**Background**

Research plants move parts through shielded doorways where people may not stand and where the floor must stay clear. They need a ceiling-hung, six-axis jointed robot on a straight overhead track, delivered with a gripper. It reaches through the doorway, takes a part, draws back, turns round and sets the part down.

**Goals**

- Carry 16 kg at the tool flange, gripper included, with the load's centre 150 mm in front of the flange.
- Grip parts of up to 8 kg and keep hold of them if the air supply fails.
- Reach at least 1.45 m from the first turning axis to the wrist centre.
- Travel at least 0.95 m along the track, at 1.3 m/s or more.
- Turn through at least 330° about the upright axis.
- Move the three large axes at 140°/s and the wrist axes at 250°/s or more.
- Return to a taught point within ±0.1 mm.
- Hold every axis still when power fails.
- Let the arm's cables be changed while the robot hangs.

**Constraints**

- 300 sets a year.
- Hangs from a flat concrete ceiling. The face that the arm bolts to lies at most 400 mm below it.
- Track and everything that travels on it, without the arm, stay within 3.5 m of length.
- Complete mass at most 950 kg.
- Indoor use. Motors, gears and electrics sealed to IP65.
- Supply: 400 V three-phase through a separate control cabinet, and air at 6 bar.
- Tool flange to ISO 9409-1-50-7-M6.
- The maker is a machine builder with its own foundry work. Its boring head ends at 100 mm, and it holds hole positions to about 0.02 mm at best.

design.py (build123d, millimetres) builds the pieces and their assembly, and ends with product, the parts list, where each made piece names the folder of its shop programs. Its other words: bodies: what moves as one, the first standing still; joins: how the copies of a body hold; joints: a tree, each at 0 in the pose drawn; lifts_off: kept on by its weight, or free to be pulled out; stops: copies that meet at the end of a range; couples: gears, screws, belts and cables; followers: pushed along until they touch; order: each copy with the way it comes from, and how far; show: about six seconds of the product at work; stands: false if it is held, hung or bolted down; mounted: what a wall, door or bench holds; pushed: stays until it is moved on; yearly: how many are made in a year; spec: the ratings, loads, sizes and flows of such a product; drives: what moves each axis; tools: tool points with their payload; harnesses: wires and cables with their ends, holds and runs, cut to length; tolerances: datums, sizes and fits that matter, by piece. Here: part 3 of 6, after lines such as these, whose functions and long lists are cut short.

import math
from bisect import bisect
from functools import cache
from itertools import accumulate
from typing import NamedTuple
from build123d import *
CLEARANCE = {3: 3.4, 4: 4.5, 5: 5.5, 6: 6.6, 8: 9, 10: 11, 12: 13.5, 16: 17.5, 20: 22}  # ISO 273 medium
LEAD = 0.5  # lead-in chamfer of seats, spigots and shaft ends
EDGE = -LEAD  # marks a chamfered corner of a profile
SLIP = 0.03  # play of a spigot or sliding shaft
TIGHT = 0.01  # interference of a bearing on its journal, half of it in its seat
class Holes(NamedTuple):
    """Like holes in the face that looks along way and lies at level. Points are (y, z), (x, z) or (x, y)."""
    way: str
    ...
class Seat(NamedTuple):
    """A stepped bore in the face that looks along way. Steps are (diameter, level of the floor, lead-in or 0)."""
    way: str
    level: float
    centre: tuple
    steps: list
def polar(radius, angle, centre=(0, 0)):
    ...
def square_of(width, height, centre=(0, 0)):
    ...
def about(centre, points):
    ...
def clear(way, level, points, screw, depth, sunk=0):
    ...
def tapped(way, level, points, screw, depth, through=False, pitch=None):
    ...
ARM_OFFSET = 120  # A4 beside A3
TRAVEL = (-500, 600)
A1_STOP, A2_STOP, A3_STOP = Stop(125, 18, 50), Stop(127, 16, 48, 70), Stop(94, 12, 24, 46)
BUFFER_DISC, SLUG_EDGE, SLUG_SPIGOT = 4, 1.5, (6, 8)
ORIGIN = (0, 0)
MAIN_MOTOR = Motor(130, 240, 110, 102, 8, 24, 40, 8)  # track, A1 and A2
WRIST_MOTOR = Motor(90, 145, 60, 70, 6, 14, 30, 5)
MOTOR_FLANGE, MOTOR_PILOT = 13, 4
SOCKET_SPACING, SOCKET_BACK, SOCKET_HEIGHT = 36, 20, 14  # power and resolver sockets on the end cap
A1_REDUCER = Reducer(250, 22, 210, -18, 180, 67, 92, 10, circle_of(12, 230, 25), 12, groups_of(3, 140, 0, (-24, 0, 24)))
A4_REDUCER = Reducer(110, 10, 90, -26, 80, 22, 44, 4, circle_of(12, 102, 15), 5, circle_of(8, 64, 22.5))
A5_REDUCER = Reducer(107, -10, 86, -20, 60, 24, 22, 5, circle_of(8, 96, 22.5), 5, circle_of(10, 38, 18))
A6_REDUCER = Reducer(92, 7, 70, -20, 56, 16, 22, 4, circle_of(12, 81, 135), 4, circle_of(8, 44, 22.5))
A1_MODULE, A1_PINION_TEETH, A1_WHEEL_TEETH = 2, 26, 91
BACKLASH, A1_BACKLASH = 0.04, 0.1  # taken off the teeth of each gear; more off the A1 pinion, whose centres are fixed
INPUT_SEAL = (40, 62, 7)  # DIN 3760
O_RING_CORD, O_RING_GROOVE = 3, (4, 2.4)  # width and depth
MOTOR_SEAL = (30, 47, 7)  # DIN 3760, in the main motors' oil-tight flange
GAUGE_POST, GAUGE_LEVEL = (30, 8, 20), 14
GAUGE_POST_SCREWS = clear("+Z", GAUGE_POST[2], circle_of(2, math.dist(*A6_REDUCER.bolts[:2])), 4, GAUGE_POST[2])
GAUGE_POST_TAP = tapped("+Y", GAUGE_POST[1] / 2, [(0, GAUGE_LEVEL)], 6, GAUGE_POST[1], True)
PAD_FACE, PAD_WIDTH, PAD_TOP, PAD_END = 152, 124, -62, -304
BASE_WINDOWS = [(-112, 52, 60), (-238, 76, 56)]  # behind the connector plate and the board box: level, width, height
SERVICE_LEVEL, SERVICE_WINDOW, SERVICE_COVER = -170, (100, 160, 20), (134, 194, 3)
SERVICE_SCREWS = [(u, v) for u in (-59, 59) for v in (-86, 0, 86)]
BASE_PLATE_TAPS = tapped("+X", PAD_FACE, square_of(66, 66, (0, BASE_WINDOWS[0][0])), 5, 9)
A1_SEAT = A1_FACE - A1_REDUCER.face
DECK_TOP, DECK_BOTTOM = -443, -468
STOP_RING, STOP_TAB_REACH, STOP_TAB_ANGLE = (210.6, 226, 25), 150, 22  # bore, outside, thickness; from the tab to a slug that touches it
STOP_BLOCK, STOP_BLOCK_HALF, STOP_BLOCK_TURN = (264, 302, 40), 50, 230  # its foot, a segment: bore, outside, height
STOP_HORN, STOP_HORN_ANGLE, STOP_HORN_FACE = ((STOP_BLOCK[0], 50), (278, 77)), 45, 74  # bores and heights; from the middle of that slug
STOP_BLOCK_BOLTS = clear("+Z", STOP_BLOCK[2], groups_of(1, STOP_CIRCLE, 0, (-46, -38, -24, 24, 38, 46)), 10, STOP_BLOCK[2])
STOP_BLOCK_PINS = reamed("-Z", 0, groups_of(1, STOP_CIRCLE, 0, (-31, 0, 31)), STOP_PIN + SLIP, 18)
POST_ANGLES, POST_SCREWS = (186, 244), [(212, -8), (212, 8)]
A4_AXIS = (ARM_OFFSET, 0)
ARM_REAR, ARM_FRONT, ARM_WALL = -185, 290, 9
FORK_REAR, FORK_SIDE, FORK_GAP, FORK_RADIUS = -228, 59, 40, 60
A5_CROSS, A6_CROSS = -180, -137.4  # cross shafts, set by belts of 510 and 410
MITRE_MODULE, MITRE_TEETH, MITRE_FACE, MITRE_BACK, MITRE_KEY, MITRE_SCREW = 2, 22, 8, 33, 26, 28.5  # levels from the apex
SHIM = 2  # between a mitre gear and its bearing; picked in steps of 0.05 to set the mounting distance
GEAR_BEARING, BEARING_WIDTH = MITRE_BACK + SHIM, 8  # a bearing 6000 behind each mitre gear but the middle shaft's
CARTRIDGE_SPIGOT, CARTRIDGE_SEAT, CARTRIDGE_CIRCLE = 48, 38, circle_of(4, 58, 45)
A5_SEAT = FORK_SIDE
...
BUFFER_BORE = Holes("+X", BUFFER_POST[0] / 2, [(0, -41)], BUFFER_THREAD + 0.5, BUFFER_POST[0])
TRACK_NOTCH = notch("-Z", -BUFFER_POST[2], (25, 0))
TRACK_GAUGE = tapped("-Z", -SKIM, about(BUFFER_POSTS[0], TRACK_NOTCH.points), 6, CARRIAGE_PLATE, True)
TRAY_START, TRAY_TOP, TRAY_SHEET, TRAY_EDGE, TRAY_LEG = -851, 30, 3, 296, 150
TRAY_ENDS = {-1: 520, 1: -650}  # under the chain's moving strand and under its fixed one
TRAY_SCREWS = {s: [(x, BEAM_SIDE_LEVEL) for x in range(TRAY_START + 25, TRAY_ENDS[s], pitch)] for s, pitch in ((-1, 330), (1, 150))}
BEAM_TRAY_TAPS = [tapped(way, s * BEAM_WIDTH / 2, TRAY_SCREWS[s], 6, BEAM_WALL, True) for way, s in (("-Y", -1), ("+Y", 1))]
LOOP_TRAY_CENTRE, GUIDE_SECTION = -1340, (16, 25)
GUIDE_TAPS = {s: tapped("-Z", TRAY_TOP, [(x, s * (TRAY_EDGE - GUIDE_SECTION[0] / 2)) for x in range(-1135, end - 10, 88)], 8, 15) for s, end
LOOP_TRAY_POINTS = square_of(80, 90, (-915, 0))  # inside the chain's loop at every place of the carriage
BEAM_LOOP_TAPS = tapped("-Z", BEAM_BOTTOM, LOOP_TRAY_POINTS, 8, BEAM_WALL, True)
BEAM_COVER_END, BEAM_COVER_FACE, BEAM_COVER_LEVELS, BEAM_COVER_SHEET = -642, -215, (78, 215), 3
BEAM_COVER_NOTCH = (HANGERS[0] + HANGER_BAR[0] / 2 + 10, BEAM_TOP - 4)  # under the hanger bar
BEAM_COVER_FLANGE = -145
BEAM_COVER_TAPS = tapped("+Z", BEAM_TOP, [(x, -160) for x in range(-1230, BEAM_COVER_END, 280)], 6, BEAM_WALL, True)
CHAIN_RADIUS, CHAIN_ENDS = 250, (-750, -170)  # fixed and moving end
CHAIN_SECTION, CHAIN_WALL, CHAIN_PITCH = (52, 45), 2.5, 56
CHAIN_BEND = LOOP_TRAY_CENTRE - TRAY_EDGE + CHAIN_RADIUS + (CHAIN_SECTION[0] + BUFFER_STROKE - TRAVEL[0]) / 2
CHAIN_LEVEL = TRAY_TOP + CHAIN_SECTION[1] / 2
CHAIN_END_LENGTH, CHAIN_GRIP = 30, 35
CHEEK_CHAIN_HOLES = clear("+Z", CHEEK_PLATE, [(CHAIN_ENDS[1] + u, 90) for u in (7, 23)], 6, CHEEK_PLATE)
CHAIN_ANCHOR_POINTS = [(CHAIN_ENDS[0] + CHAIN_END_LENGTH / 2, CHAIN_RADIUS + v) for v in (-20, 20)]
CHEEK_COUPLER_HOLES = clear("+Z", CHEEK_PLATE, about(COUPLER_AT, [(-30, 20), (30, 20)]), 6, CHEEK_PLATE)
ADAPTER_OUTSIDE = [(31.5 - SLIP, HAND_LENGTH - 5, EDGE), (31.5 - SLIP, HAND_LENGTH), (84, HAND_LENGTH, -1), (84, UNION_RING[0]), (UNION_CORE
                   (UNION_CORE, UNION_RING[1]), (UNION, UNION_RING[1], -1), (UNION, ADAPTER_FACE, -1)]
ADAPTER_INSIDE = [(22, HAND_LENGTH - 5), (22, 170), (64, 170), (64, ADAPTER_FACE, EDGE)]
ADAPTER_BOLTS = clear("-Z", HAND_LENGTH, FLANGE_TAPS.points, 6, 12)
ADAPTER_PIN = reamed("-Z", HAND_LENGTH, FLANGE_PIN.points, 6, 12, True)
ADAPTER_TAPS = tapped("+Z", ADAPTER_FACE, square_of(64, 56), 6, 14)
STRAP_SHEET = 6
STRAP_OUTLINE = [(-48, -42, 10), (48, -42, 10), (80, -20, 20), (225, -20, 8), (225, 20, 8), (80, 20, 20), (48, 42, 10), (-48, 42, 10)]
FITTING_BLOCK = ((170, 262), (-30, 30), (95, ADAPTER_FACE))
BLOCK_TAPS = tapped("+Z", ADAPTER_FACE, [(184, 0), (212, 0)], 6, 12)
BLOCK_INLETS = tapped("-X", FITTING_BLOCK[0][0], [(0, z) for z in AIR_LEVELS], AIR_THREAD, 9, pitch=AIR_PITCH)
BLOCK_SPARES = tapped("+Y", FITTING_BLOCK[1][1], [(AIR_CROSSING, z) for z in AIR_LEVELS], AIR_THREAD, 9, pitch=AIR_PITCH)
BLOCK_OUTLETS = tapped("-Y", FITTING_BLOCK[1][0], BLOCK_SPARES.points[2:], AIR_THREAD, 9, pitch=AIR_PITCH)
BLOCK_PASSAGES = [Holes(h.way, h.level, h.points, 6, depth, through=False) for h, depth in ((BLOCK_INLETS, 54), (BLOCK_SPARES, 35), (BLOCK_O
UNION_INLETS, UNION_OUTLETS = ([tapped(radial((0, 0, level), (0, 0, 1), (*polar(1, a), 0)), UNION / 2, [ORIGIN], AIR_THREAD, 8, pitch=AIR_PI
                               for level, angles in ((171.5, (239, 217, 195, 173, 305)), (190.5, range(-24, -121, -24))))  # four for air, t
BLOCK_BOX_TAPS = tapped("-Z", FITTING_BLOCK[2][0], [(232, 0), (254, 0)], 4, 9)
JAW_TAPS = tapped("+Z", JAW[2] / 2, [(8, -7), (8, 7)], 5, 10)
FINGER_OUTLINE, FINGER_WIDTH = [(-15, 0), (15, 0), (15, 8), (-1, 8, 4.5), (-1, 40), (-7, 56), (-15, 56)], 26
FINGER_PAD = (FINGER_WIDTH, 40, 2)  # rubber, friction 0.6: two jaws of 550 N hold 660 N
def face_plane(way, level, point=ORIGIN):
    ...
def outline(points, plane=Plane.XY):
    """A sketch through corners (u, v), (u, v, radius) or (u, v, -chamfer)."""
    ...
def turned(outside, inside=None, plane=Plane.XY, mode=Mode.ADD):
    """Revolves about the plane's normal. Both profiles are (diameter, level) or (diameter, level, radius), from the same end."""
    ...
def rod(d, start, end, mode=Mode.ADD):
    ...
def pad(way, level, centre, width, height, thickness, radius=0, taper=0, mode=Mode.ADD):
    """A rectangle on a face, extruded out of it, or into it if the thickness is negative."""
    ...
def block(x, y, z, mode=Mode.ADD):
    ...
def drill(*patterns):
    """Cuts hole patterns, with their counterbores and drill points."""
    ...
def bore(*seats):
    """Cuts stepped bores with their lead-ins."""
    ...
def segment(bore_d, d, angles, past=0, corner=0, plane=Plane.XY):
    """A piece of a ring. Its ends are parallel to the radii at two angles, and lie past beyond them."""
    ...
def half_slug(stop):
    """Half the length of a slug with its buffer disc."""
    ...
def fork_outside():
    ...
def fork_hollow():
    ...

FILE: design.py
def make_fork():
    with BuildPart() as fork:
        add(fork_outside())
        add(fork_hollow(), mode=Mode.SUBTRACT)
        block((FORK_REAR, 100), (-100, 100), (-FORK_SIDE, FORK_SIDE), Mode.INTERSECT)
        bore(FORK_A5_SEAT, FORK_BEARING_SEAT, *FORK_CROSS_SEATS, FORK_BORE)
        # grooves that the collar's screws and their driver lie in
        for y, z in FORK_BOLTS.points:
            pad("+Y" if y > 0 else "-Y", math.copysign(FORK_GROOVE_FLOOR, y), (FORK_BOLT_FACE + FORK_GROOVE[0] / 2, z), *FORK_GROOVE[:2], 30, FORK_GROOVE[2], mode=Mode.SUBTRACT)
        drill(FORK_A5_TAPS, *FORK_CROSS_TAPS, FORK_BOLTS, *FORK_COVER_TAPS, *FORK_TENSIONER_TAPS, FORK_GAUGE, FORK_GAUGE_WAY, *FORK_OIL, *FORK_OIL_WAYS)
    return fork.part


# ---------------------------------------------------------------- gears


def pressure_angle(helix):
    """In radians, across the axis; it is 20 degrees square to the teeth."""
    return math.atan(math.tan(math.radians(20)) / math.cos(math.radians(helix)))


def involute_half(module, teeth, radius, backlash=BACKLASH, helix=0):
    """Half the angle, in degrees, that a tooth takes up at a radius."""
    pressure, pitch = pressure_angle(helix), module * teeth / 2 / math.cos(math.radians(helix))
    roll = math.acos(min(1, pitch * math.cos(pressure) / radius))
    return math.degrees(math.pi / 2 / teeth - backlash / 2 / pitch + math.tan(pressure) - pressure - math.tan(roll) + roll)


def gear_teeth(module, teeth, low, high, backlash=BACKLASH, helix=0):
    """Straight teeth, or left-handed ones."""
    pitch = module * teeth / 2 / math.cos(math.radians(helix))
    root, tip = pitch - 1.25 * module, pitch + module
    start = max(root, pitch * math.cos(pressure_angle(helix)))
    flank = [(r, involute_half(module, teeth, r, backlash, helix)) for r in (start, start + 0.4 * (tip - start), tip)]
    edges = []
    for k in range(teeth):
        middle, step = 360 * k / teeth, 360 / teeth
        for side in (-1, 1):
            edges.append(Edge.make_three_point_arc(*[polar(r, middle + side * a) for r, a in flank]))
            if start > root:
                edges.append(Edge.make_line(*[polar(r, middle + side * flank[0][1]) for r in (root, start)]))
        edges.append(Edge.make_three_point_arc(*[polar(tip, middle + s * flank[2][1]) for s in (-1, 0, 1)]))
        edges.append(Edge.make_three_point_arc(*[polar(root, middle + a) for a in (flank[0][1], step / 2, step - flank[0][1])]))
    face, twist = Pos(0, 0, low) * Face(Wire(edges)), math.degrees((low - high) * math.tan(math.radians(helix)) / pitch)
    if helix:
        add(Solid.extrude_linear_with_rotation(face, (0, 0, low), (0, 0, high - low), twist))
    else:
        extrude(face, high - low, dir=(0, 0, 1))


def keyed_bore(d, key, low, high):
    """A bore with its keyway to DIN 6885, toward +X."""
    rod(d, (0, 0, low), (0, 0, high), Mode.SUBTRACT)
    block((0, keyway_top(d, key)), (-key / 2, key / 2), (low, high), Mode.SUBTRACT)


def keyway_top(d, key):
    return d / 2 + {5: 2.3, 6: 2.8, 8: 3.3, 10: 3.3}[key]


def pinion(module, teeth, hub, levels, shaft, key, screw, **cut):
    with BuildPart() as gear:
        gear_teeth(module, teeth, *levels[1:], **cut)
        turned([(hub, levels[0], EDGE), (hub, levels[1])])
        keyed_bore(shaft, key, levels[0], levels[2])
        bore(Seat("-Z", levels[0], ORIGIN, [(shaft, levels[1], LEAD)]))
        drill(screw)
    return gear.part


def make_a1_pinion():
    return pinion(A1_MODULE, A1_PINION_TEETH, PINION_HUB, PINION_LEVELS, MAIN_MOTOR.shaft, MAIN_MOTOR.key, PINION_SCREW, backlash=A1_BACKLASH)


def make_track_pinion():
    return pinion(RACK_MODULE, TRACK_TEETH, TRACK_PINION_HUB, TRACK_PINION_LEVELS, GEARBOX_SHAFT, GEARBOX_KEY, TRACK_PINION_SCREW, helix=RACK_HELIX)


def make_rack():
    (width, height), tip, root = RACK_SECTION, RACK_LINE - RACK_MODULE, RACK_LINE + 1.25 * RACK_MODULE
    mouth, floor = (TOOTH_PITCH / 4 + BACKLASH / 2 + (RACK_LINE - y) * math.tan(pressure_angle(RACK_HELIX)) for y in (tip, root))
    gaps = range(-2 * TOOTH_PITCH, RACK_LENGTH + 2 * TOOTH_PITCH, TOOTH_PITCH)
    teeth = [(x + u, y) for x in gaps for u, y in ((-mouth, tip), (-floor, root), (floor, root), (mouth, tip))]
    lean = Vector(height * math.tan(math.radians(RACK_HELIX)), 0, height)
    with BuildPart() as rack:
        extrude(outline([*teeth, (teeth[-1][0], tip + width), (teeth[0][0], tip + width)], Plane.XY.offset(RAIL_SEAT - height)), lean.length, dir=lean)
        block((0, RACK_LENGTH), (0, BEAM_WIDTH), (0, BEAM_TOP), Mode.INTERSECT)
        drill(RACK_BOLTS)
    return rack.part


# ---------------------------------------------------------------- turned pieces


def make_cam_ring():
    with BuildPart() as ring:
        turned(RING_OUTSIDE, RING_INSIDE)
        for d, low, high in RING_GROOVES:
            turned([(d + 20, low), (d + 20, high)], [(d, low), (d, high)], mode=Mode.SUBTRACT)
        drill(RING_BOLTS, *RING_STOP_HOLES, A1_GAUGE)
    return ring.part


def make_cable_tube():
    with BuildPart() as tube:
        turned(TUBE_OUTSIDE, TUBE_INSIDE)
    return tube.part


def make_shoulder_cover():
    with BuildPart() as cover:
        turned(SHOULDER_COVER)
        drill(SHOULDER_COVER_BOLTS)
    return cover.part


def make_elbow_cover():
    (x, y), d = ELBOW_COVER_NOTCH
    with BuildPart() as cover:
        turned(ELBOW_COVER)
        rod(d, (x, y, 0), (x, y, ELBOW_COVER[-1][1]), Mode.SUBTRACT)
        drill(ELBOW_COVER_BOLTS, ELBOW_CLAMP_TAP)
    return cover.part


def make_cable_stay():
    with BuildPart() as stay:
        turned(STAY)
        add(sleeve(STAY_RELIEF[0], STAY[0][0] + 1, *STAY_RELIEF[1:]), mode=Mode.SUBTRACT)
        drill(STAY_TAP)
    return stay.part


def make_wrist_housing():
    with BuildPart() as housing:
        turned(HOUSING_OUTSIDE, HOUSING_INSIDE)
        drill(HOUSING_BOLTS, HOUSING_TAPS, HOUSING_CAP_TAPS)
    return housing.part


def make_bearing_cap():
    with BuildPart() as cap:
        turned(CAP_OUTSIDE, CAP_INSIDE)
        drill(CAP_BOLTS, CAP_GAUGE)
    return cap.part


def make_wrist_hub():
    with BuildPart() as hub:
        turned(HUB_OUTSIDE, HUB_INSIDE)
        drill(HUB_BOLTS)
    return hub.part


def make_wrist_collar():
    with BuildPart() as collar:
        turned(COLLAR_OUTSIDE, COLLAR_INSIDE)
        drill(COLLAR_BOLTS, COLLAR_TAPS, A4_NOTCH)
    return collar.part


def make_seal_ring():
    with BuildPart() as ring:
        turned(*SEAL_RING)
    return ring.part


def slug_profile(stop):
    """A slug stands on z = 0. One that lies in no groove has a spigot."""
    d, length = SLUG_SPIGOT
    foot = [(stop.slug, 0, -SLUG_EDGE)] if stop.lug else [(d - 0.1, -length, EDGE), (d - 0.1, 0), (stop.slug, 0, EDGE)]
    return [*foot, (stop.slug, stop.length)]


def crush_slug(stop):
    with BuildPart() as slug:
        turned(slug_profile(stop))
    return slug.part


def make_base_slug():
    return crush_slug(A1_STOP)


def make_shoulder_slug():
    return crush_slug(A2_STOP)


def make_elbow_slug():
    return crush_slug(A3_STOP)


def circlip_groove(top):
    """Diameter and levels."""
    return CIRCLIP_GROOVE[0], top - CIRCLIP_DEPTH, top - CIRCLIP_DEPTH + CIRCLIP_GROOVE[1]


def recess(d, low, high):
    rod(d, (0, 0, low), (0, 0, high), Mode.SUBTRACT)


def cartridge_profiles(top):
    return [*CARTRIDGE_OUTSIDE, (CARTRIDGE_OUTSIDE[-1][0], top, EDGE)], [*BEARING_BORE, (GEAR_SEAL[1], top, EDGE)]


def cartridge(top, *holes):
    with BuildPart() as housing:
        turned(*cartridge_profiles(top))
        recess(*circlip_groove(top))
        drill(CARTRIDGE_BOLTS, *holes)
    return housing.part


def make_bearing_cartridge():
    return cartridge(CARTRIDGE_TOP, A5_NOTCH)


def make_long_cartridge():
    return cartridge(LONG_CARTRIDGE_TOP)


def make_swing_nose():
    with BuildPart() as nose:
        turned(NOSE_OUTSIDE, NOSE_INSIDE)
        recess(*circlip_groove(NOSE_FLOOR))
        drill(NOSE_BOLTS, NOSE_TAPS, NOSE_ARM_TAP)
    return nose.part


def key_seat(d, level):
    """The floor of a shaft's keyway, which looks toward +X."""
    return Plane((d / 2 - KEY_DEPTH[d], 0, level), (0, 0, 1), (1, 0, 0))


def key_top(d):
    return d / 2 - KEY_DEPTH[d] + KEY[0]


def key_shape(plane, mode=Mode.ADD):
    with BuildSketch(plane) as sketch:
        SlotOverall(KEY[1], KEY[0])
    extrude(sketch.sketch, KEY[0], mode=mode)


def keyways(d, levels):
    for level in levels:
        key_shape(key_seat(d, level), Mode.SUBTRACT)


def gear_shaft_profile(top, end, stock=0):
    """Two journals, with a collar that lies between the bearings."""
    d, low, high = SHAFT + 2 * stock, GEAR_BEARING + BEARING_WIDTH, top - CIRCLIP_DEPTH - BEARING_WIDTH
    return [(d, 18, EDGE - stock), (d, low), (13, low), (13, high), (d, high), (d, end, EDGE - stock)]


def gear_shaft(top, end, key):
    with BuildPart() as shaft:
        turned(gear_shaft_profile(top, end))
        keyways(SHAFT, (MITRE_KEY, key))
    return shaft.part


def make_cross_shaft():
    return gear_shaft(*CROSS_SHAFT)


def make_long_cross_shaft():
    return gear_shaft(*LONG_CROSS_SHAFT)


def make_nose_shaft():
    return gear_shaft(*NOSE_SHAFT)


def drive_shaft(size):
    with BuildPart() as shaft:
        turned([(size.d, level, -SHAFT_LEAD) for level in size.ends], [(size.d - 2 * size.wall, level) for level in size.ends])
        for cup in size.cups:
            recess(*cup)
        for floor, *levels in size.grooves:
            add(sleeve(floor, size.d + 1, *levels), mode=Mode.SUBTRACT)
        keyways(size.d, size.keys)
    return shaft.part


def make_outer_shaft():
    return drive_shaft(OUTER_SHAFT)


def make_middle_shaft():
    return drive_shaft(MIDDLE_SHAFT)


def make_inner_shaft():
    return drive_shaft(INNER_SHAFT)


def make_tool_flange():
    with BuildPart() as flange:
        turned(FLANGE_OUTSIDE, FLANGE_INSIDE)
        drill(FLANGE_TAPS, FLANGE_PIN, FLANGE_BOLTS, A6_NOTCH)
    return flange.part


# ---------------------------------------------------------------- milled pieces


def swing_outline():
    with BuildSketch() as sketch:
        Circle(SWING_HALF)
        Rectangle(SWING_FRONT, 2 * SWING_HALF, align=(Align.MIN, Align.CENTER))
    return sketch.sketch


def make_swing_body():
    with BuildPart() as swing:
        extrude(swing_outline(), CARTRIDGE_SEAT, both=True)
        bore(*SWING_SEATS)
        drill(*SWING_HOLES, *SWING_OIL)
    return swing.part


def drop_outline(radius, rear, half, corner):
    """A circle about the origin with tangents that run back to a narrower end with round corners."""
    angle = math.degrees(math.atan2(half, rear) - math.acos(radius / math.hypot(rear, half)))
    with BuildSketch() as sketch:
        with BuildLine():
            Polyline(polar(radius, angle), (rear, half), (rear, -half), polar(radius, -angle))
            ThreePointArc(polar(radius, -angle), (radius, 0), polar(radius, angle))
        make_face()
        fillet(sketch.vertices().group_by(Axis.X)[0], corner)
    return sketch.sketch


def cover_outline(size):
    return drop_outline(size.radius, COVER_REAR, COVER_HALF, 12)


def cover_screws(size):
    return clear("+Z", size.height, size.points, 4, size.height, size.height - COVER_GRIP)


def cover_room():
    return drop_outline(COVER_ROOM[0], A5_CROSS - COVER_ROOM[1], COVER_ROOM[1], COVER_ROOM[1] - 4)


def cheek_cover(size, *seats):
    with BuildPart() as cover:
        extrude(cover_outline(size), size.height)
        fillet(cover.edges().group_by(Axis.Z)[-1], COVER_EDGE)
        extrude(cover_room(), size.height - COVER_WALL, mode=Mode.SUBTRACT)
        bore(*seats)
        drill(cover_screws(size))
    return cover.part


def cheek_gasket(size, *seats):
    with BuildPart() as gasket:
        extrude(cover_outline(size), GASKET)
        extrude(cover_room(), GASKET, mode=Mode.SUBTRACT)
        bore(*seats)
        drill(clear("+Z", GASKET, size.points, 4, GASKET))
    return gasket.part


def make_wrist_cover():
    return cheek_cover(WRIST_COVER)


def make_reducer_cover():
    return cheek_cover(REDUCER_COVER, REDUCER_RECESS)


def make_cover_gasket():
    return cheek_gasket(WRIST_COVER)


def make_reducer_gasket():
    return cheek_gasket(REDUCER_COVER, REDUCER_RECESS)

def make_belt_housing():
    with BuildPart() as housing:
        pad("-X", ARM_REAR, A4_AXIS, *BELT_HOUSING[:2], ARM_REAR - MOTOR_FACE, BELT_HOUSING[2])
        pad("-X", MOTOR_FACE, A4_AXIS, MOTOR_RISER, BELT_HOUSING[1], MOTOR_FACE - A6_MOTOR_FACE)
        block((MOTOR_FACE, A4_MOTOR_FACE), (-100, ARM_OFFSET - MOTOR_RISER / 2), (-100, 100), Mode.SUBTRACT)
        for at, length, floor in BELT_ROOMS:
            pad("-X", ARM_REAR, at, length, BELT_ROOM[1], ARM_REAR - floor, BELT_ROOM[2], mode=Mode.SUBTRACT)
        bore(*MOTOR_SEATS)
        for at, width, length, radius in BELT_WINDOWS:
            pad("-Z", 1 - BELT_ROOM[1] / 2, at, width, length, BELT_HOUSING[1], radius, mode=Mode.SUBTRACT)
        drill(*MOTOR_TAPS, *BELT_HOUSING_BOLTS, BELT_HOUSING_PINS, COUPLING_ACCESS, BELT_LID_TAPS)
    return housing.part


def make_board_box():
    with BuildPart() as box:
        pad("+X", PAD_FACE, (0, BOX_LEVEL), *BOX_SIZE[:2], BOX_FRONT - PAD_FACE, BOX_SIZE[2])
        pad("+X", PAD_FACE, (0, BOX_LEVEL), *BOX_ROOM[:2], BOX_FLOOR - PAD_FACE, BOX_ROOM[2], mode=Mode.SUBTRACT)
        drill(BOX_SCREWS, BOX_BOARD_TAPS, BOX_SIDE_TAPS, BOX_PASSAGE)
    return box.part


def make_connector_box():
    with BuildPart() as box:
        pad("+Y", SIDE_BOX_FROM, SIDE_BOX_AT, *SIDE_BOX_SIZE[:2], SIDE_BOX_TO - SIDE_BOX_FROM, SIDE_BOX_SIZE[2])
        pad("+Y", SIDE_BOX_FROM, SIDE_BOX_AT, *SIDE_BOX_ROOM[:2], SIDE_BOX_TO - SIDE_BOX_FROM - SIDE_BOX_WALL, SIDE_BOX_ROOM[2], mode=Mode.SUBTRACT)
        drill(SIDE_BOX_SCREWS, SIDE_BOX_SOCKETS, SIDE_BOX_ARM_TAPS)
    return box.part


def make_ring_arm():
    with BuildPart() as arm:
        block(*RING_ARM)
        drill(RING_ARM_SCREWS, RING_ARM_TAP, RING_ARM_SWITCH_TAPS)
    return arm.part


def make_stud_block():
    with BuildPart() as holder:
        pad("-Z", 0, ORIGIN, *STUD_BLOCK)
        drill(STUD_BLOCK_TAPS, STUD_BLOCK_BOLTS)
    return holder.part


def make_buffer_post():
    with BuildPart() as post:
        pad("-Z", 0, ORIGIN, *BUFFER_POST)
        drill(BUFFER_BORE, TRACK_NOTCH)
    return post.part


def make_buffer_striker():
    with BuildPart() as striker:
        pad("+Z", 0, ORIGIN, *STRIKER)
        drill(STRIKER_TAPS)
    return striker.part


def stop_block_tiers(grow=0):
    """Outline and height of the foot, and of the two steps of the horn."""
    rows = [(STOP_BLOCK[0], STOP_BLOCK_HALF, 0, STOP_BLOCK[2]), *[(d, STOP_HORN_ANGLE, -STOP_HORN_FACE, height) for d, height in STOP_HORN]]
    return [(segment(d - 2 * grow, STOP_BLOCK[1] + 2 * grow, (-half, half), past + grow), height) for d, half, past, height in rows]


def make_stop_block():
    with BuildPart() as stop:
        for tier, height in stop_block_tiers():
            extrude(tier, height, dir=(0, 0, 1))
        drill(STOP_BLOCK_BOLTS, STOP_BLOCK_PINS)
    return stop.part


def make_gauge_post():
    with BuildPart() as post:
        pad("+Z", 0, ORIGIN, *GAUGE_POST)
        drill(GAUGE_POST_SCREWS, GAUGE_POST_TAP)
    return post.part


def make_runner_pad():
    with BuildPart() as spacer:
        pad("+Z", 0, ORIGIN, *RUNNER_PAD)
        drill(RUNNER_PAD_HOLES)
    return spacer.part


def make_fitting_block():
    with BuildPart() as manifold:
        block(*FITTING_BLOCK)
        fillet(manifold.edges().filter_by(Axis.Y), 4)
        drill(BLOCK_TAPS, BLOCK_INLETS, BLOCK_SPARES, BLOCK_OUTLETS, *BLOCK_PASSAGES, BLOCK_BOX_TAPS)
    return manifold.part


def make_finger():
    with BuildPart() as finger:
        extrude(outline(FINGER_OUTLINE, Plane.XZ), FINGER_WIDTH / 2, both=True)
        drill(clear("-Z", 0, JAW_TAPS.points, 5, FINGER_OUTLINE[2][1]))
    return finger.part


# ---------------------------------------------------------------- sawn, cut and bent pieces

BEAM_MIDDLE, BEAM_HEIGHT = (0, (BEAM_TOP + BEAM_BOTTOM) / 2), BEAM_TOP - BEAM_BOTTOM


def make_beam():
    length = BEAM_ENDS[1] - BEAM_ENDS[0]
    with BuildPart() as beam:
        pad("+X", BEAM_ENDS[0], BEAM_MIDDLE, BEAM_WIDTH, BEAM_HEIGHT, length, BEAM_RADIUS)
        pad("+X", BEAM_ENDS[0], BEAM_MIDDLE, BEAM_WIDTH - 2 * BEAM_WALL, BEAM_HEIGHT - 2 * BEAM_WALL, length, BEAM_RADIUS - BEAM_WALL, mode=Mode.SUBTRACT)
        drill(BEAM_HANGER_TAPS, *BEAM_TRAY_TAPS, BEAM_LOOP_TAPS, BEAM_COVER_TAPS, BEAM_EARTH_TAP, BEAM_CLAMP_TAP)
    return beam.part


def strip_taps(length, pitch, offset):
    return tapped("+Z", 0, [(x + (pitch - length) / 2, offset) for x in range(0, length, pitch)], 8, SEAT_WALL, True)


def seat_strip(size):
    """The seat lies on z = 0, and its shoulder on y = 0."""
    ends, (width, height) = (-size[0] / 2, size[0] / 2), SEAT_SHOULDER
    with BuildPart() as strip:
        block(ends, (-width, SEAT_WIDTH), (-SEAT_WALL, height))
        block(ends, (0, SEAT_WIDTH), (0, height), Mode.SUBTRACT)
        for start, depth in ((0, SEAT_RELIEF[1] / 2), (SEAT_STOCK, SEAT_RELIEF[1])):
            block(ends, (start, SEAT_STOCK + SEAT_RELIEF[0]), (-depth, 0), Mode.SUBTRACT)
        drill(strip_taps(*size))
    return strip.part


def make_rail_strip():
    return seat_strip(RAIL_STRIP)


def make_rack_strip():
    return seat_strip(RACK_STRIP)


def make_beam_cover():
    t, face, (low, top) = BEAM_COVER_SHEET, BEAM_COVER_FACE, BEAM_COVER_LEVELS
    angle = [(face, low), (face, top, 2 * t), (BEAM_COVER_FLANGE, top), (BEAM_COVER_FLANGE, top - t), (face + t, top - t, t), (face + t, low)]
    with BuildPart() as cover:
        extrude(outline(angle, Plane.YZ.offset(BEAM_ENDS[0])), BEAM_COVER_END - BEAM_ENDS[0])
        block((BEAM_ENDS[0], BEAM_COVER_NOTCH[0]), (face, 0), (BEAM_COVER_NOTCH[1], top), Mode.SUBTRACT)
        drill(clear("+Z", top, BEAM_COVER_TAPS.points, 6, t))
    return cover.part


def make_end_plate():
    with BuildPart() as plate:
        pad("+Z", 0, ORIGIN, BEAM_WIDTH - BEAM_WALL, BEAM_HEIGHT - BEAM_WALL, END_PLATE, BEAM_RADIUS - BEAM_WALL / 2)
    return plate.part


def make_hanger_bar():
    with BuildPart() as bar:
        pad("+Z", 0, ORIGIN, *HANGER_BAR, 10)
        drill(HANGER_BOLTS, HANGER_STUDS)
    return bar.part


def make_ceiling_plate():
    with BuildPart() as plate:
        pad("+Z", 0, CEILING_PLATE_AT, *CEILING_PLATE, 14)
        drill(CEILING_ANCHORS, CEILING_TAPS)
    return plate.part


def make_jack_lug():
    with BuildPart() as lug:
        pad("-Z", 0, (0, JACK_LUG_AT), *JACK_LUG)
        fillet(lug.edges().filter_by(Axis.Y).group_by(Axis.Z)[0], 10)
        drill(JACK_TAP)
    return lug.part


def make_carriage_plate():
    with BuildPart() as plate:
        extrude(outline(CARRIAGE_OUTLINE, Plane.XY.offset(-SKIM)), CARRIAGE_PLATE)
        add(sleeve(*FOOT_SEAT, -SKIM, 0), mode=Mode.SUBTRACT)
        rod(GEARBOX_SEAT, (*DRIVE_AT, -SKIM), (*DRIVE_AT, 0), Mode.SUBTRACT)
        for x in PAD_SLOTS:
            pad("+Z", PAD_SEAT, (x, 0), RUNNER_PAD[0] + SLOT_PLAY, 2 * CARRIAGE_HALF, SKIM, mode=Mode.SUBTRACT)
        bore(CARRIAGE_DRIVE_SEAT)
        drill(CARRIAGE_BASE_TAPS, CARRIAGE_PINS, CARRIAGE_RUNNER_BOLTS, CARRIAGE_STRIKER_BOLTS, CARRIAGE_DRIVE_TAPS, CARRIAGE_RING_TAP, CARRIAGE_CLAMP_TAP, TRACK_GAUGE, *CARRIAGE_CHEEK_TAPS)
    return plate.part


def make_carriage_cheek():
    with BuildPart() as cheek:
        extrude(outline(CHEEK_OUTLINE), CHEEK_PLATE)
        for x, z in HATCHES:
            pad("+Z", 0, (x, z + 6), *HATCH_OPENING[:2], CHEEK_PLATE, HATCH_OPENING[2], mode=Mode.SUBTRACT)
        drill(clear("+Z", CHEEK_PLATE, CHEEK_BOLTS, 10, CHEEK_PLATE), CHEEK_HATCH_TAPS, CHEEK_CLAMP_TAP, CHEEK_CHAIN_HOLES, CHEEK_COUPLER_HOLES)
    return cheek.part


def make_cheek_hatch():
    with BuildPart() as hatch:
        pad("+Z", 0, ORIGIN, *HATCH, 4)
        drill(clear("+Z", HATCH[2], HATCH_SCREWS, 6, HATCH[2]))
    return hatch.part


def make_belt_lid():
    with BuildPart() as lid:
        pad("+Z", 0, ORIGIN, *BELT_LID, 4)
        block((-BELT_LID[0], A4_MOTOR_FACE + 1.5 - BELT_LID_AT[0]), (-BELT_LID[1], 1.5 - MOTOR_RISER / 2), (0, BELT_LID[2]), Mode.SUBTRACT)
        drill(clear("+Z", BELT_LID[2], BELT_LID_SCREWS, 4, BELT_LID[2]))
    return lid.part


def make_service_cover():
    with BuildPart() as cover:
        pad("+Z", 0, ORIGIN, *SERVICE_COVER, 8)
        drill(clear("+Z", SERVICE_COVER[2], SERVICE_SCREWS, 5, SERVICE_COVER[2]))
    return cover.part


def make_finger_pad():
    with BuildPart() as lining:
        pad("+Z", 0, ORIGIN, *FINGER_PAD, 2)
    return lining.part


def make_connector_plate():
    with BuildPart() as plate:
        pad("+Z", 0, ORIGIN, PLATE_SIZE, PLATE_SIZE, PLATE_SHEET, 6)
        pad("+Z", 0, ORIGIN, *POWER_CUTOUT, PLATE_SHEET, 3, mode=Mode.SUBTRACT)
        drill(clear("+Z", PLATE_SHEET, about((0, -BASE_WINDOWS[0][0]), BASE_PLATE_TAPS.points), 5, PLATE_SHEET), PLATE_TAPS)
    return plate.part


def make_gland_plate():
    with BuildPart() as plate:
        pad("+Z", 0, ORIGIN, *GLAND_PLATE, 6)
        drill(clear("+Z", GLAND_PLATE[2], GLAND_PLATE_SCREWS, 5, GLAND_PLATE[2]), GLAND_TAPS)
    return plate.part


def make_stop_ring():
    """Each inner flank of the tab faces a slug, and is parallel to the outer flank across from it, which meets the horn."""
    bore_d, d, thickness = STOP_RING
    sin, cos = polar(1, STOP_TAB_ANGLE)[::-1]
    root, corner = bore_d / 2, (STOP_HORN_FACE + half_slug(A1_STOP)) / 2 / sin
    half = [(root, (root * sin - half_slug(A1_STOP)) / cos), *[(x, (STOP_HORN_FACE - x * sin) / cos) for x in (corner, STOP_TAB_REACH)]]
    with BuildPart() as ring:
        with BuildSketch() as sketch:
            Circle(d / 2)
            Polygon(*[(x, -y) for x, y in half], *half[::-1], align=None)
            fillet(sketch.vertices().filter_by(lambda v: abs(math.hypot(v.X, v.Y) - d / 2) < 0.01 and abs(v.Y) > 1), 2)
            Circle(STOP_TAB_REACH, mode=Mode.INTERSECT)
            Circle(bore_d / 2, mode=Mode.SUBTRACT)
        extrude(amount=thickness)
    return ring.part


def make_tool_strap():
    with BuildPart() as strap:
        extrude(outline(STRAP_OUTLINE), STRAP_SHEET)
        drill(clear("+Z", STRAP_SHEET, ADAPTER_TAPS.points + BLOCK_TAPS.points, 6, STRAP_SHEET))
    return strap.part


def make_loop_tray():
    with BuildPart() as tray:
        with BuildSketch(Plane.XY.offset(TRAY_TOP)):
            with Locations((LOOP_TRAY_CENTRE, 0)):
                Circle(TRAY_EDGE)
                Rectangle(TRAY_START - 1 - LOOP_TRAY_CENTRE, 2 * TRAY_EDGE, align=(Align.MIN, Align.CENTER))
        extrude(amount=-TRAY_SHEET)
        drill(clear("+Z", TRAY_TOP, LOOP_TRAY_POINTS + [p for taps in GUIDE_TAPS.values() for p in taps.points if p[0] < TRAY_START], 8, TRAY_SHEET))
    return tray.part


def tray_holes(side):
    """The holes in the floor of a side tray."""
    guide = clear("+Z", TRAY_TOP, [p for p in GUIDE_TAPS[side].points if p[0] > TRAY_START], 8, TRAY_SHEET)
    return [guide, clear("+Z", TRAY_TOP, CHAIN_ANCHOR_POINTS, 6, TRAY_SHEET)] if side > 0 else [guide]


def side_tray(side):
    wall, t = BEAM_WIDTH / 2, TRAY_SHEET
    angle = [(wall, TRAY_LEG), (wall, TRAY_TOP - t, 2 * t), (TRAY_EDGE, TRAY_TOP - t), (TRAY_EDGE, TRAY_TOP), (wall + t, TRAY_TOP, t), (wall + t, TRAY_LEG)]
    with BuildPart() as tray:
        extrude(outline([(side * y, *rest) for y, *rest in angle], Plane.YZ.offset(TRAY_START)), TRAY_ENDS[side] - TRAY_START)
        drill(*tray_holes(side), clear("-Y" if side > 0 else "+Y", side * wall, TRAY_SCREWS[side], 6, t))
    return tray.part


def make_chain_tray():
    return side_tray(-1)


def make_anchor_tray():
    return side_tray(1)


def side_guide(side):
    with BuildPart() as guide:
        block((LOOP_TRAY_CENTRE, TRAY_ENDS[side]), (side * TRAY_EDGE, side * (TRAY_EDGE - GUIDE_SECTION[0])), (TRAY_TOP, TRAY_TOP + GUIDE_SECTION[1]))
        drill(GUIDE_TAPS[side])
    return guide.part


def make_chain_guide():
    return side_guide(-1)


def make_anchor_guide():
    return side_guide(1)


def make_resolver_board():
    with BuildPart() as board:
        pad("+Z", 0, ORIGIN, *BOARD)
        drill(Holes("+Z", BOARD[2], BOARD_HOLES, 3.2, BOARD[2]))
    return board.part


def make_trip_post():
    t, (toe, web, tip) = POST_SHEET, POST_RADII
    zed = [(toe, 0), (toe, t), (web + t, t, t), (web + t, POST_HEIGHT, 2 * t), (tip, POST_HEIGHT), (tip, POST_HEIGHT - t), (web, POST_HEIGHT - t, t), (web, 0, 2 * t)]
    with BuildPart() as post:
        extrude(outline(zed, Plane.XZ), POST_WIDTH / 2, both=True)
        drill(clear("+Z", t, POST_SCREWS, 5, t))
    return post.part


# ---------------------------------------------------------------- bought: servo motors, flange on z = 0, shaft along +Z, sockets toward +X


def keyed_shaft(d, key, low, high):
    turned([(d - SLIP, low), (d - SLIP, high, EDGE)])
    block((0, keyway_top(d, key) - 0.3), ((SLIP - key) / 2, (key - SLIP) / 2), (high - 22, high - 2))


def motor_levels(m):
    """Ends of the winding, the brake and the resolver."""
    return (-20, -0.6 * m.length), (-0.64 * m.length, -0.8 * m.length), (-0.86 * m.length, 6 - m.length)


def motor_sockets(m):
    return [face_plane("+X", m.frame / 2 + SOCKET_HEIGHT, (s * SOCKET_SPACING / 2, SOCKET_BACK - m.length)) for s in (-1, 1)]


def make_motor_case(m):
    corner = m.frame - m.bolt_square + 1.5 * m.screw + 1
    octagon = lambda size, cut: [(u * size / 2, v * size / 2, -cut) for u, v in ((1, 1), (-1, 1), (-1, -1), (1, -1))]
    with BuildPart() as case:
        pad("-Z", 0, ORIGIN, m.frame, m.frame, MOTOR_FLANGE, 8)
        turned([(m.pilot - SLIP, 0), (m.pilot - SLIP, MOTOR_PILOT, EDGE)])
        # end shields, lamination stack, brake housing and resolver cap
        for start, end, less in ((0.05, 0.24, 0), (0.24, 0.6, 4), (0.6, 0.74, 0), (0.74, 0.76, 5), (0.76, 1, 0)):
            extrude(outline(octagon(m.frame - less, corner), Plane.XY.offset(-start * m.length)), (start - end) * m.length)
        for socket in motor_sockets(m):
            rod(21, socket.origin, socket.offset(-SOCKET_HEIGHT - 4).origin)
        turned([(m.shaft + 6.1, MOTOR_PILOT), (m.shaft + 6.1, -16), (m.frame - 16, -16), (m.frame - 16, 6 - m.length)], mode=Mode.SUBTRACT)
        if m is MAIN_MOTOR:
            rod(MOTOR_SEAL[1], (0, 0, MOTOR_PILOT - MOTOR_SEAL[2]), (0, 0, MOTOR_PILOT), Mode.SUBTRACT)
        drill(Holes("+Z", 0, square_of(m.bolt_square, m.bolt_square), m.screw + 1, MOTOR_FLANGE))
    return case.part


def sleeve(bore_d, d, low, high):
    with BuildPart() as ring:
        turned([(d, low), (d, high)], [(bore_d, low), (bore_d, high)])
    return ring.part


def make_motor_stator(m):
    return sleeve(m.frame / 2 + 1, m.frame - 16, *motor_levels(m)[0])


def make_motor_brake(m):
    return sleeve(m.shaft + 6.1, m.frame - 16, *motor_levels(m)[1])


def make_motor_resolver(m):
    return sleeve(m.shaft + 7, 52, *motor_levels(m)[2])


def make_motor_rotor(m):
    journal, brake = m.shaft + 6, motor_levels(m)[1][0]
    with BuildPart() as rotor:
        turned([(journal, MOTOR_PILOT), (journal, -16.2), (m.frame / 2, -16.2), (m.frame / 2, brake + 0.2), (journal, brake + 0.2), (journal, 8 - m.length)])
        keyed_shaft(m.shaft, m.key, MOTOR_PILOT, m.shaft_length)
    return rotor.part


# ---------------------------------------------------------------- bought: reducers, seat on z = 0, output along +Z


def output_taps(r):
    return tapped("+Z", r.face, r.output_bolts, r.output_screw, 2 * r.output_screw if r.output_screw > 4 else 7.5)


def reducer_front(r):
    return r.face - (8 if r.face > 40 else 4.5)


def main_bearing(r):
    """Where the output is shut in by the case's main bearing."""
    return (r.output + r.body) / 2, reducer_front(r) - 3 - r.face / 4, reducer_front(r) - 3


def make_reducer_case(r, o_ring=False):
    low, high = sorted((0, r.flange_level))
    d, start, end = main_bearing(r)
    body = r.body - SLIP
    with BuildPart() as case:
        turned([(body, r.back, EDGE), (body, low), (r.flange, low, EDGE), (r.flange, high, EDGE), (body, high), (body, reducer_front(r), EDGE)],
               [(r.output + 0.1, r.back), (r.output + 0.1, start), (d, start), (d, end), (r.output + 0.1, end), (r.output + 0.1, reducer_front(r))])
        if o_ring:
            add(sleeve(r.body - 2 * O_RING_GROOVE[1], r.body + 1, r.back / 2 - O_RING_GROOVE[0] / 2, r.back / 2 + O_RING_GROOVE[0] / 2), mode=Mode.SUBTRACT)
        drill(clear("+Z", high, r.bolts, r.screw, high - low))
    return case.part


def make_reducer_output(r, hollow=False):
    d, start, end = main_bearing(r)
    hub = r.output - SLIP
    with BuildPart() as output:
        turned([(hub, r.back), (hub, start + 0.05), (d - 0.1, start + 0.05), (d - 0.1, end - 0.05), (hub, end - 0.05), (hub, r.face, EDGE)])
        turned([(r.bore, r.back), (r.bore, -8), (r.bore + 8, -8), (r.bore + 8, -2), (r.bore, -2), (r.bore, r.face if hollow else r.face - 4)], mode=Mode.SUBTRACT)
        drill(output_taps(r))
    return output.part


def input_core(r, start):
    """The part of a reducer's input that runs inside the output."""
    d = r.bore - 0.1
    turned([(d, start), (d, -7.95), (d + 8, -7.95), (d + 8, -2.05), (d, -2.05), (d, r.face - 5)])

def make_input_gear(r, m, reach):
    """The input gear of a solid cycloidal reducer; its shank takes the shaft of a motor whose flange lies reach behind the seat."""
    with BuildPart() as gear:
        input_core(r, -reach + 50)
        turned([(INPUT_SEAL[0], 5 - reach, -1), (INPUT_SEAL[0], 50 - reach, -3)])
        keyed_bore(m.shaft, m.key, -reach, m.shaft_length + 1 - reach)
    return gear.part


def make_centre_gear():
    low, high = (DECK_BOTTOM + level - A1_SEAT for level in PINION_LEVELS[1:])
    with BuildPart() as gear:
        gear_teeth(A1_MODULE, A1_WHEEL_TEETH, low, high)
        input_core(A1_REDUCER, high)
        rod(73, (0, 0, low), (0, 0, A1_REDUCER.face), Mode.SUBTRACT)
    return gear.part


def set_screw_tap(shaft, hub, level):
    return tapped("+X", hub / 2, [(0, level)], 4, (hub - shaft) / 2 + 1, True)


def keyed_hub(shaft, low, high):
    recess(shaft + SLIP, low, high)
    block((0, key_top(shaft) + 0.2), (-KEY[0] / 2, KEY[0] / 2), (low, high), Mode.SUBTRACT)


def clamp_tap(offset, level):
    return tapped("-Y", CLAMP_SLIT / 2, [(offset, level)], 3, 16, True)


def clamp_hub(d, tap, root):
    """Slits a hub toward +X, and half across at its root, which lies above (1) or below (-1) the screw."""
    level = tap.points[0][1]
    block((0, d / 2), (-CLAMP_SLIT / 2, CLAMP_SLIT / 2), (level - CLAMP_WIDTH / 2, level + CLAMP_WIDTH / 2), Mode.SUBTRACT)
    block((0, d), (-d, d), (level + root * CLAMP_WIDTH / 2, level + root * (CLAMP_WIDTH - CLAMP_SLIT) / 2), Mode.SUBTRACT)
    drill(tap, Holes("-Y", -d / 2, tap.points, CLEARANCE[tap.d], d / 2, head=(6, d / 2 + tap.level - CLAMP_GRIP)))


OUTER_HUB, CLAMP_GRIP = A4_REDUCER.bore, 5
A4_INPUT_TAP, A4_PULLEY_TAP = (clamp_tap((OUTER_SHAFT.d + OUTER_HUB) / 4, end + CLAMP_WIDTH / 2) for end in (A4_INPUT_END, -CLAMP_WIDTH))


def make_a4_wave_generator():
    r = A4_REDUCER
    with BuildPart() as generator:
        input_core(r, A4_INPUT_END)
        turned([(OUTER_SHAFT.d, A4_INPUT_END), (OUTER_SHAFT.d, r.back), (25, r.back), (25, r.face)], mode=Mode.SUBTRACT)
        clamp_hub(OUTER_HUB, A4_INPUT_TAP, 1)
    return generator.part


def make_a5_wave_generator():
    top, end, key = (A5_SEAT - level for level in LONG_CROSS_SHAFT)
    with BuildPart() as generator:
        input_core(A5_REDUCER, top - PULLEY_GAP)
        turned([(SHAFT, end, EDGE), (SHAFT, 0)])
        keyways(SHAFT, [key])
    return generator.part


def make_a6_wave_generator():
    with BuildPart() as generator:
        input_core(A6_REDUCER, A6_REDUCER.back)
        keyed_hub(SHAFT, A6_REDUCER.back, 0)
    return generator.part


GEARBOX_AXIS = -GEARBOX / 2 - 15
GEARBOX_MOTOR_TAPS = tapped("+X", GEARBOX_INPUT, square_of(MAIN_MOTOR.bolt_square, MAIN_MOTOR.bolt_square, (0, GEARBOX_AXIS)), 8, 16, True)


def make_gearbox_case():
    with BuildPart() as case:
        pad("-Z", 0, ORIGIN, GEARBOX, GEARBOX, MOTOR_FLANGE, 8)
        turned([(GEARBOX - 10, -GEARBOX, 8), (GEARBOX - 10, -1), (GEARBOX_PILOT - SLIP, -1), (GEARBOX_PILOT - SLIP, 18, EDGE)])
        rod(90, (0, 0, GEARBOX_AXIS), (GEARBOX_INPUT - 16, 0, GEARBOX_AXIS))
        pad("+X", GEARBOX_INPUT - 16, (0, GEARBOX_AXIS), GEARBOX, GEARBOX, 16, 8)
        turned([(40.1, 18), (40.1, -20), (70.1, -20), (70.1, -116)], mode=Mode.SUBTRACT)
        bore(Seat("+X", GEARBOX_INPUT, (0, GEARBOX_AXIS), [(MAIN_MOTOR.pilot, GEARBOX_INPUT - 5, LEAD), (44.1, 0, 0)]))
        rod(52.1, (50, 0, GEARBOX_AXIS), (62, 0, GEARBOX_AXIS), Mode.SUBTRACT)
        drill(clear("+Z", 0, about((-DRIVE_AT[0], -DRIVE_AT[1]), CARRIAGE_DRIVE_TAPS.points), 8, MOTOR_FLANGE), GEARBOX_MOTOR_TAPS)
    return case.part


def make_gearbox_output():
    with BuildPart() as output:
        turned([(70, -115.9), (70, -20.1), (40, -20.1), (40, TRACK_PINION_LEVELS[0])])
        keyed_shaft(GEARBOX_SHAFT, GEARBOX_KEY, TRACK_PINION_LEVELS[0], TRACK_PINION_LEVELS[2] - 1)
    return output.part


def make_gearbox_input():
    """In the frame of its motor."""
    with BuildPart() as shaft:
        turned([(44, 6), (44, GEARBOX_INPUT - 61.9), (52, GEARBOX_INPUT - 61.9), (52, GEARBOX_INPUT - 50.1), (44, GEARBOX_INPUT - 50.1), (30, GEARBOX_INPUT - 35.1)])
        keyed_bore(MAIN_MOTOR.shaft, MAIN_MOTOR.key, 0, MAIN_MOTOR.shaft_length + 1)
    return shaft.part


# ---------------------------------------------------------------- bought: gears, pulleys, belts, bearings and seals


def mitre_hub(shaft):
    return math.ceil(2 * (key_top(shaft) + 6))


def make_mitre_gear(shaft):
    """Apex at the origin; the flanks are three flats."""
    cone = MITRE_MODULE * MITRE_TEETH / math.sqrt(2)
    small = 1 - MITRE_FACE / cone
    on_back = lambda rise: ((cone + rise) / math.sqrt(2), (cone - rise) / math.sqrt(2))
    flank = [(*on_back(k * MITRE_MODULE), (cone + k * MITRE_MODULE) * math.radians(involute_half(MITRE_MODULE, MITRE_TEETH * math.sqrt(2), cone + k * MITRE_MODULE))) for k in (-1.5, -0.6, 0.2, 0.95)]
    tooth = [Vector(r, -half, z) for r, z, half in flank] + [Vector(r, half, z) for r, z, half in flank[::-1]]
    (root, root_z), (heel, heel_z) = on_back(-1.25 * MITRE_MODULE), on_back(-2 * MITRE_MODULE)
    with BuildPart() as gear:
        turned([(2 * heel * small - 2, root_z * small - 0.2), (2 * root * small - 0.3, root_z * small - 0.2), (2 * root + 0.3, root_z + 0.2), (2 * heel, heel_z + 0.4),
                (mitre_hub(shaft), heel_z + 0.4), (mitre_hub(shaft), MITRE_BACK - 1, EDGE), (shaft + 4, MITRE_BACK - 1), (shaft + 4, MITRE_BACK)])
        with PolarLocations(0, MITRE_TEETH):
            add(Solid.make_loft([Wire.make_polygon([p * f for p in tooth]) for f in (1, small)], True))
        keyed_hub(shaft, 0, MITRE_BACK)
        drill(set_screw_tap(shaft, mitre_hub(shaft), MITRE_SCREW))
    return gear.part


def pulley_diameter(teeth):
    return teeth * BELT_PITCH / math.pi - 0.85


PULLEY_HUB = 28


def pulley_tap(teeth, shaft, hub=0):
    if hub:
        return set_screw_tap(shaft, PULLEY_HUB, 7 - hub)._replace(way="-X", level=-PULLEY_HUB / 2)
    return A4_PULLEY_TAP if shaft == OUTER_SHAFT.d else set_screw_tap(shaft, pulley_diameter(teeth), PULLEY_WIDTH / 2)


def make_pulley(teeth, shaft, hub=0, open_end=False):
    """A flanged T5 pulley on z = 0; one for a motor has a keyed hub below, and the belt slides on over an open end."""
    d = pulley_diameter(teeth)
    end = [(d - 4, PULLEY_WIDTH)] if open_end else [(d + 5, PULLEY_WIDTH - 1), (d + 5, PULLEY_WIDTH)]
    with BuildPart() as pulley:
        turned([(d + 5, 0), (d + 5, 1), (d, 1), (d, PULLEY_WIDTH - 1), *end])
        with BuildSketch(Plane.XY.offset(1)):
            with PolarLocations(d / 2, teeth, 180 / teeth):
                Polygon((-1.9, -0.9), (0.2, -1.7), (0.2, 1.7), (-1.9, 0.9), align=None)
        extrude(amount=PULLEY_WIDTH if open_end else PULLEY_WIDTH - 2, mode=Mode.SUBTRACT)
        if hub:
            rod(PULLEY_HUB, (0, 0, 0), (0, 0, -hub))
            keyed_bore(shaft, WRIST_MOTOR.key, -hub, PULLEY_WIDTH)
        elif shaft == OUTER_SHAFT.d:
            rod(OUTER_HUB, (0, 0, 0), (0, 0, -CLAMP_WIDTH))
            recess(shaft, -CLAMP_WIDTH, PULLEY_WIDTH)
            clamp_hub(OUTER_HUB, A4_PULLEY_TAP, 1)
        else:
            keyed_hub(shaft, 0, PULLEY_WIDTH)
        drill(pulley_tap(teeth, shaft, hub))
    return pulley.part


def make_belt(first, second, centres):
    """Round pulleys at the origin and on +X; the teeth that lie in the pulleys are left out."""
    radii = [pulley_diameter(teeth) / 2 for teeth in (first, second)]
    angle = math.degrees(math.acos((radii[0] - radii[1]) / centres))
    with BuildPart() as belt:
        with BuildSketch(Plane.XY.offset((PULLEY_WIDTH - BELT_WIDTH) / 2)):
            for grow, mode in ((BELT_BACK, Mode.ADD), (0, Mode.SUBTRACT)):
                a, b = radii[0] + grow, radii[1] + grow
                with BuildLine():
                    ThreePointArc(polar(a, angle), (-a, 0), polar(a, -angle))
                    ThreePointArc(polar(b, angle, (centres, 0)), (centres + b, 0), polar(b, -angle, (centres, 0)))
                    for side in (angle, -angle):
                        Line(polar(a, side), polar(b, side, (centres, 0)))
                make_face(mode=mode)
            for side in (1, -1):
                with Locations(*[Rot(0, 0, side * angle) * Pos(radii[0], -side * s) for s in range(12, int(centres) - 10, BELT_PITCH)]):
                    Polygon((-1.2, -0.9), (0.3, -1.4), (0.3, 1.4), (-1.2, 0.9), align=None)
        extrude(amount=BELT_WIDTH)
    return belt.part


def make_belt_tensioner():
    """Backed off; half a turn about its screw moves it 8 into the belt. Roller and hub are drawn as one."""
    d, height = TENSIONER
    with BuildPart() as roller:
        turned([(d - 5, 0), (d - 5, 1), (d, 1, EDGE), (d, height, EDGE)], plane=face_plane("+Z", 0, (0, TENSIONER_THROW)))
        drill(clear("+Z", height, [ORIGIN], 4, height, 6), Holes("+Z", height, [(0, 2 * TENSIONER_THROW)], 3, 5, through=False))
    return roller.part


COUPLING_TAPS = [clamp_tap(COUPLING_SCREW[0], COUPLING[1] + CLAMP_WIDTH / 2), clamp_tap(*COUPLING_SCREW)]


def make_coupling():
    """Two clamp hubs and the bellows between them, whose folds are drawn as grooves."""
    d, start, end = COUPLING
    with BuildPart() as coupling:
        turned([(d, start, EDGE), (d, end, EDGE)], [(SHAFT, start), (SHAFT, end)])
        keyed_bore(WRIST_MOTOR.shaft - SLIP, WRIST_MOTOR.key, start, start + COUPLING_HUB)
        recess(d - 8, start + COUPLING_HUB, end - COUPLING_HUB)
        for level in range(start + COUPLING_HUB, end - COUPLING_HUB, 3):
            add(sleeve(d - 6, d + 1, level, level + 1), mode=Mode.SUBTRACT)
        for tap, root in zip(COUPLING_TAPS, (1, -1)):
            clamp_hub(d, tap, root)
    return coupling.part


def make_key():
    with BuildPart() as key:
        key_shape(Plane.XY)
    return key.part


def make_gear_shim(shaft):
    return sleeve(shaft + 0.1, shaft + 3.5, 0, SHIM)


def make_bearing_ring(size, outer):
    bore_d, d, width = BALL_BEARINGS.get(size, A4_BEARING)
    race = bore_d + (0.32 if size in BALL_BEARINGS else 0.48) * (d - bore_d)
    return sleeve(race + 0.1, d + TIGHT / 2, 0, width) if outer else sleeve(bore_d - TIGHT, race, 0, width)


def make_needle_bearing(size):
    bore_d, d, width = NEEDLES[size]
    return sleeve(bore_d + 0.04, d + 0.06, 0, width)


def make_shaft_seal(shaft, d, width):
    with BuildPart() as seal:
        turned([(d, 0, EDGE), (d, width), (d - 3, width), (d - 3, 2), (shaft + 7, 2), (shaft + 5, width - 1)], [(shaft + 3, 0), (shaft, width - 2.5), (shaft, width - 2), (shaft + 2, width - 1)])
    return seal.part


def make_o_ring(middle):
    with BuildPart() as ring:
        with BuildSketch(Plane.XZ):
            with Locations((middle / 2, 0)):
                Circle(O_RING_CORD / 2)
        revolve(axis=Axis.Z)
    return ring.part


def make_circlip(bore_d, d):
    with BuildPart() as clip:
        add(sleeve(bore_d, d, 0, 1.2))
        block((0, 20), (-3, 3), (0, 1.2), Mode.SUBTRACT)
    return clip.part


# ---------------------------------------------------------------- bought: track


def rail_bar(start, end, play=0, mode=Mode.ADD):
    half = [(p[0] + play, p[1] + play * (p[1] > 25), *p[2:]) for p in RAIL_SECTION]
    extrude(outline(half + [(-p[0], *p[1:]) for p in half[::-1]], Plane.YZ.offset(start)), end - start, mode=mode)


def make_rail():
    with BuildPart() as rail:
        rail_bar(*RAIL_ENDS)
        drill(Holes("+Z", RAIL_SECTION[-1][1], [(x, 0) for x in RAIL_HOLES], 9, RAIL_SECTION[-1][1], head=(14, 12)))
    return rail.part


RUNNER_TAPS = tapped("+Z", RUNNER_HEIGHT, RUNNER_BOLTS, 10, 16, True)


def make_runner_block():
    with BuildPart() as runner:
        pad("+Z", 6, ORIGIN, 97.4, 58, RUNNER_HEIGHT - 8, 3)
        pad("+Z", RUNNER_HEIGHT, ORIGIN, 70, 90, -16)
        rail_bar(-60, 60, 0.05, Mode.SUBTRACT)
        drill(RUNNER_TAPS)
    return runner.part


def make_track_buffer():
    """Threaded body, lock ring, piston rod and button."""
    button = BUFFER_REACH - 8
    with BuildPart() as buffer:
        turned([(BUFFER_THREAD, BUFFER_REACH - BUFFER_LENGTH, -1), (BUFFER_THREAD, button - BUFFER_STROKE), (13, button - BUFFER_STROKE), (13, button), (35, button), (35, BUFFER_REACH, -1)])
        add(make_lock_ring())
    return buffer.part


def make_lock_ring():
    d, height = LOCK_RING
    with BuildPart() as ring:
        add(sleeve(BUFFER_THREAD, d, 0, height))
        with PolarLocations(d / 2, 4, 45):
            Box(5, 6, 2 * height, mode=Mode.SUBTRACT)
    return ring.part


def chain_section(start, end):
    pad("+X", start, ORIGIN, *CHAIN_SECTION, end - start, 3)
    rod(CHAIN_GRIP, (start, 0, 0), (end, 0, 0), Mode.SUBTRACT)


ANCHOR_TAPS = tapped("-Z", TRAY_TOP - CHAIN_LEVEL, about((-CHAIN_ENDS[0], -CHAIN_RADIUS), CHAIN_ANCHOR_POINTS), 6, 11, True)
DRIVER_TAPS = tapped("-Y", CHAIN_RADIUS - CARRIAGE_HALF, about((-CHAIN_ENDS[1], -CHAIN_LEVEL), CHEEK_CHAIN_HOLES.points), 6, 15)


def make_chain_anchor():
    with BuildPart() as anchor:
        chain_section(0, CHAIN_END_LENGTH)
        drill(ANCHOR_TAPS)
    return anchor.part


def chain_links(course):
    """Closed links along a wire, joined by narrower collars."""
    count = round(course.length / CHAIN_PITCH)
    for wall, mode in ((0, Mode.ADD), (CHAIN_WALL, Mode.SUBTRACT)):
        with BuildSketch(Plane(course @ 0, (0, 1, 0), course % 0)) as mouth:
            Rectangle(*[v - 2 * wall for v in CHAIN_SECTION])
        sweep(mouth.sketch, course, mode=mode)
    with BuildPart(mode=Mode.PRIVATE) as joints:
        with Locations(*[Plane(course @ (k / count), course % (k / count), (0, 0, 1)) for k in range(1, count)]):
            Box(5, *[v + 4 for v in CHAIN_SECTION])
            Box(5, *[v - CHAIN_WALL for v in CHAIN_SECTION], mode=Mode.SUBTRACT)
    add(joints.part, mode=Mode.SUBTRACT)


def make_energy_chain():
    """The links that lie in the loop's tray. The loop rolls along at half the carriage's speed; it is drawn standing."""
    with BuildPart() as chain:
        with BuildLine(Plane.XY.offset(CHAIN_LEVEL)) as course:
            Line((CHAIN_ENDS[0], CHAIN_RADIUS), (CHAIN_BEND, CHAIN_RADIUS))
            ThreePointArc((CHAIN_BEND, CHAIN_RADIUS), (CHAIN_BEND - CHAIN_RADIUS, 0), (CHAIN_BEND, -CHAIN_RADIUS))
            Line((CHAIN_BEND, -CHAIN_RADIUS), (CHAIN_ENDS[1] + TRAVEL[0], -CHAIN_RADIUS))
        chain_links(course.wire())
    return chain.part


def make_chain_driver():
    """The moving end, with the straight links that travel with it."""
    with BuildPart() as driver:
        with BuildLine() as course:
            Line(ORIGIN, (TRAVEL[0], 0))
        chain_links(course.wire())
        chain_section(0, CHAIN_END_LENGTH)
        block((0, CHAIN_END_LENGTH), (DRIVER_TAPS.level, 10), (CHAIN_SECTION[1] / 2 - 1, DRIVER_TAPS.points[0][1] + 8))
        drill(DRIVER_TAPS)
    return driver.part


# ---------------------------------------------------------------- bought: gripper, fittings, clamps and electrics


def union_ports(ports):
    *air, socket = ports
    drill(*air)
    turned([(12, -2), (12, 10, EDGE)], plane=face_plane(socket.way, socket.level))


def make_union_spindle():
    with BuildPart() as spindle:
        turned(ADAPTER_OUTSIDE, ADAPTER_INSIDE)
        drill(ADAPTER_BOLTS, ADAPTER_PIN, ADAPTER_TAPS)
        union_ports(UNION_OUTLETS)
    return spindle.part
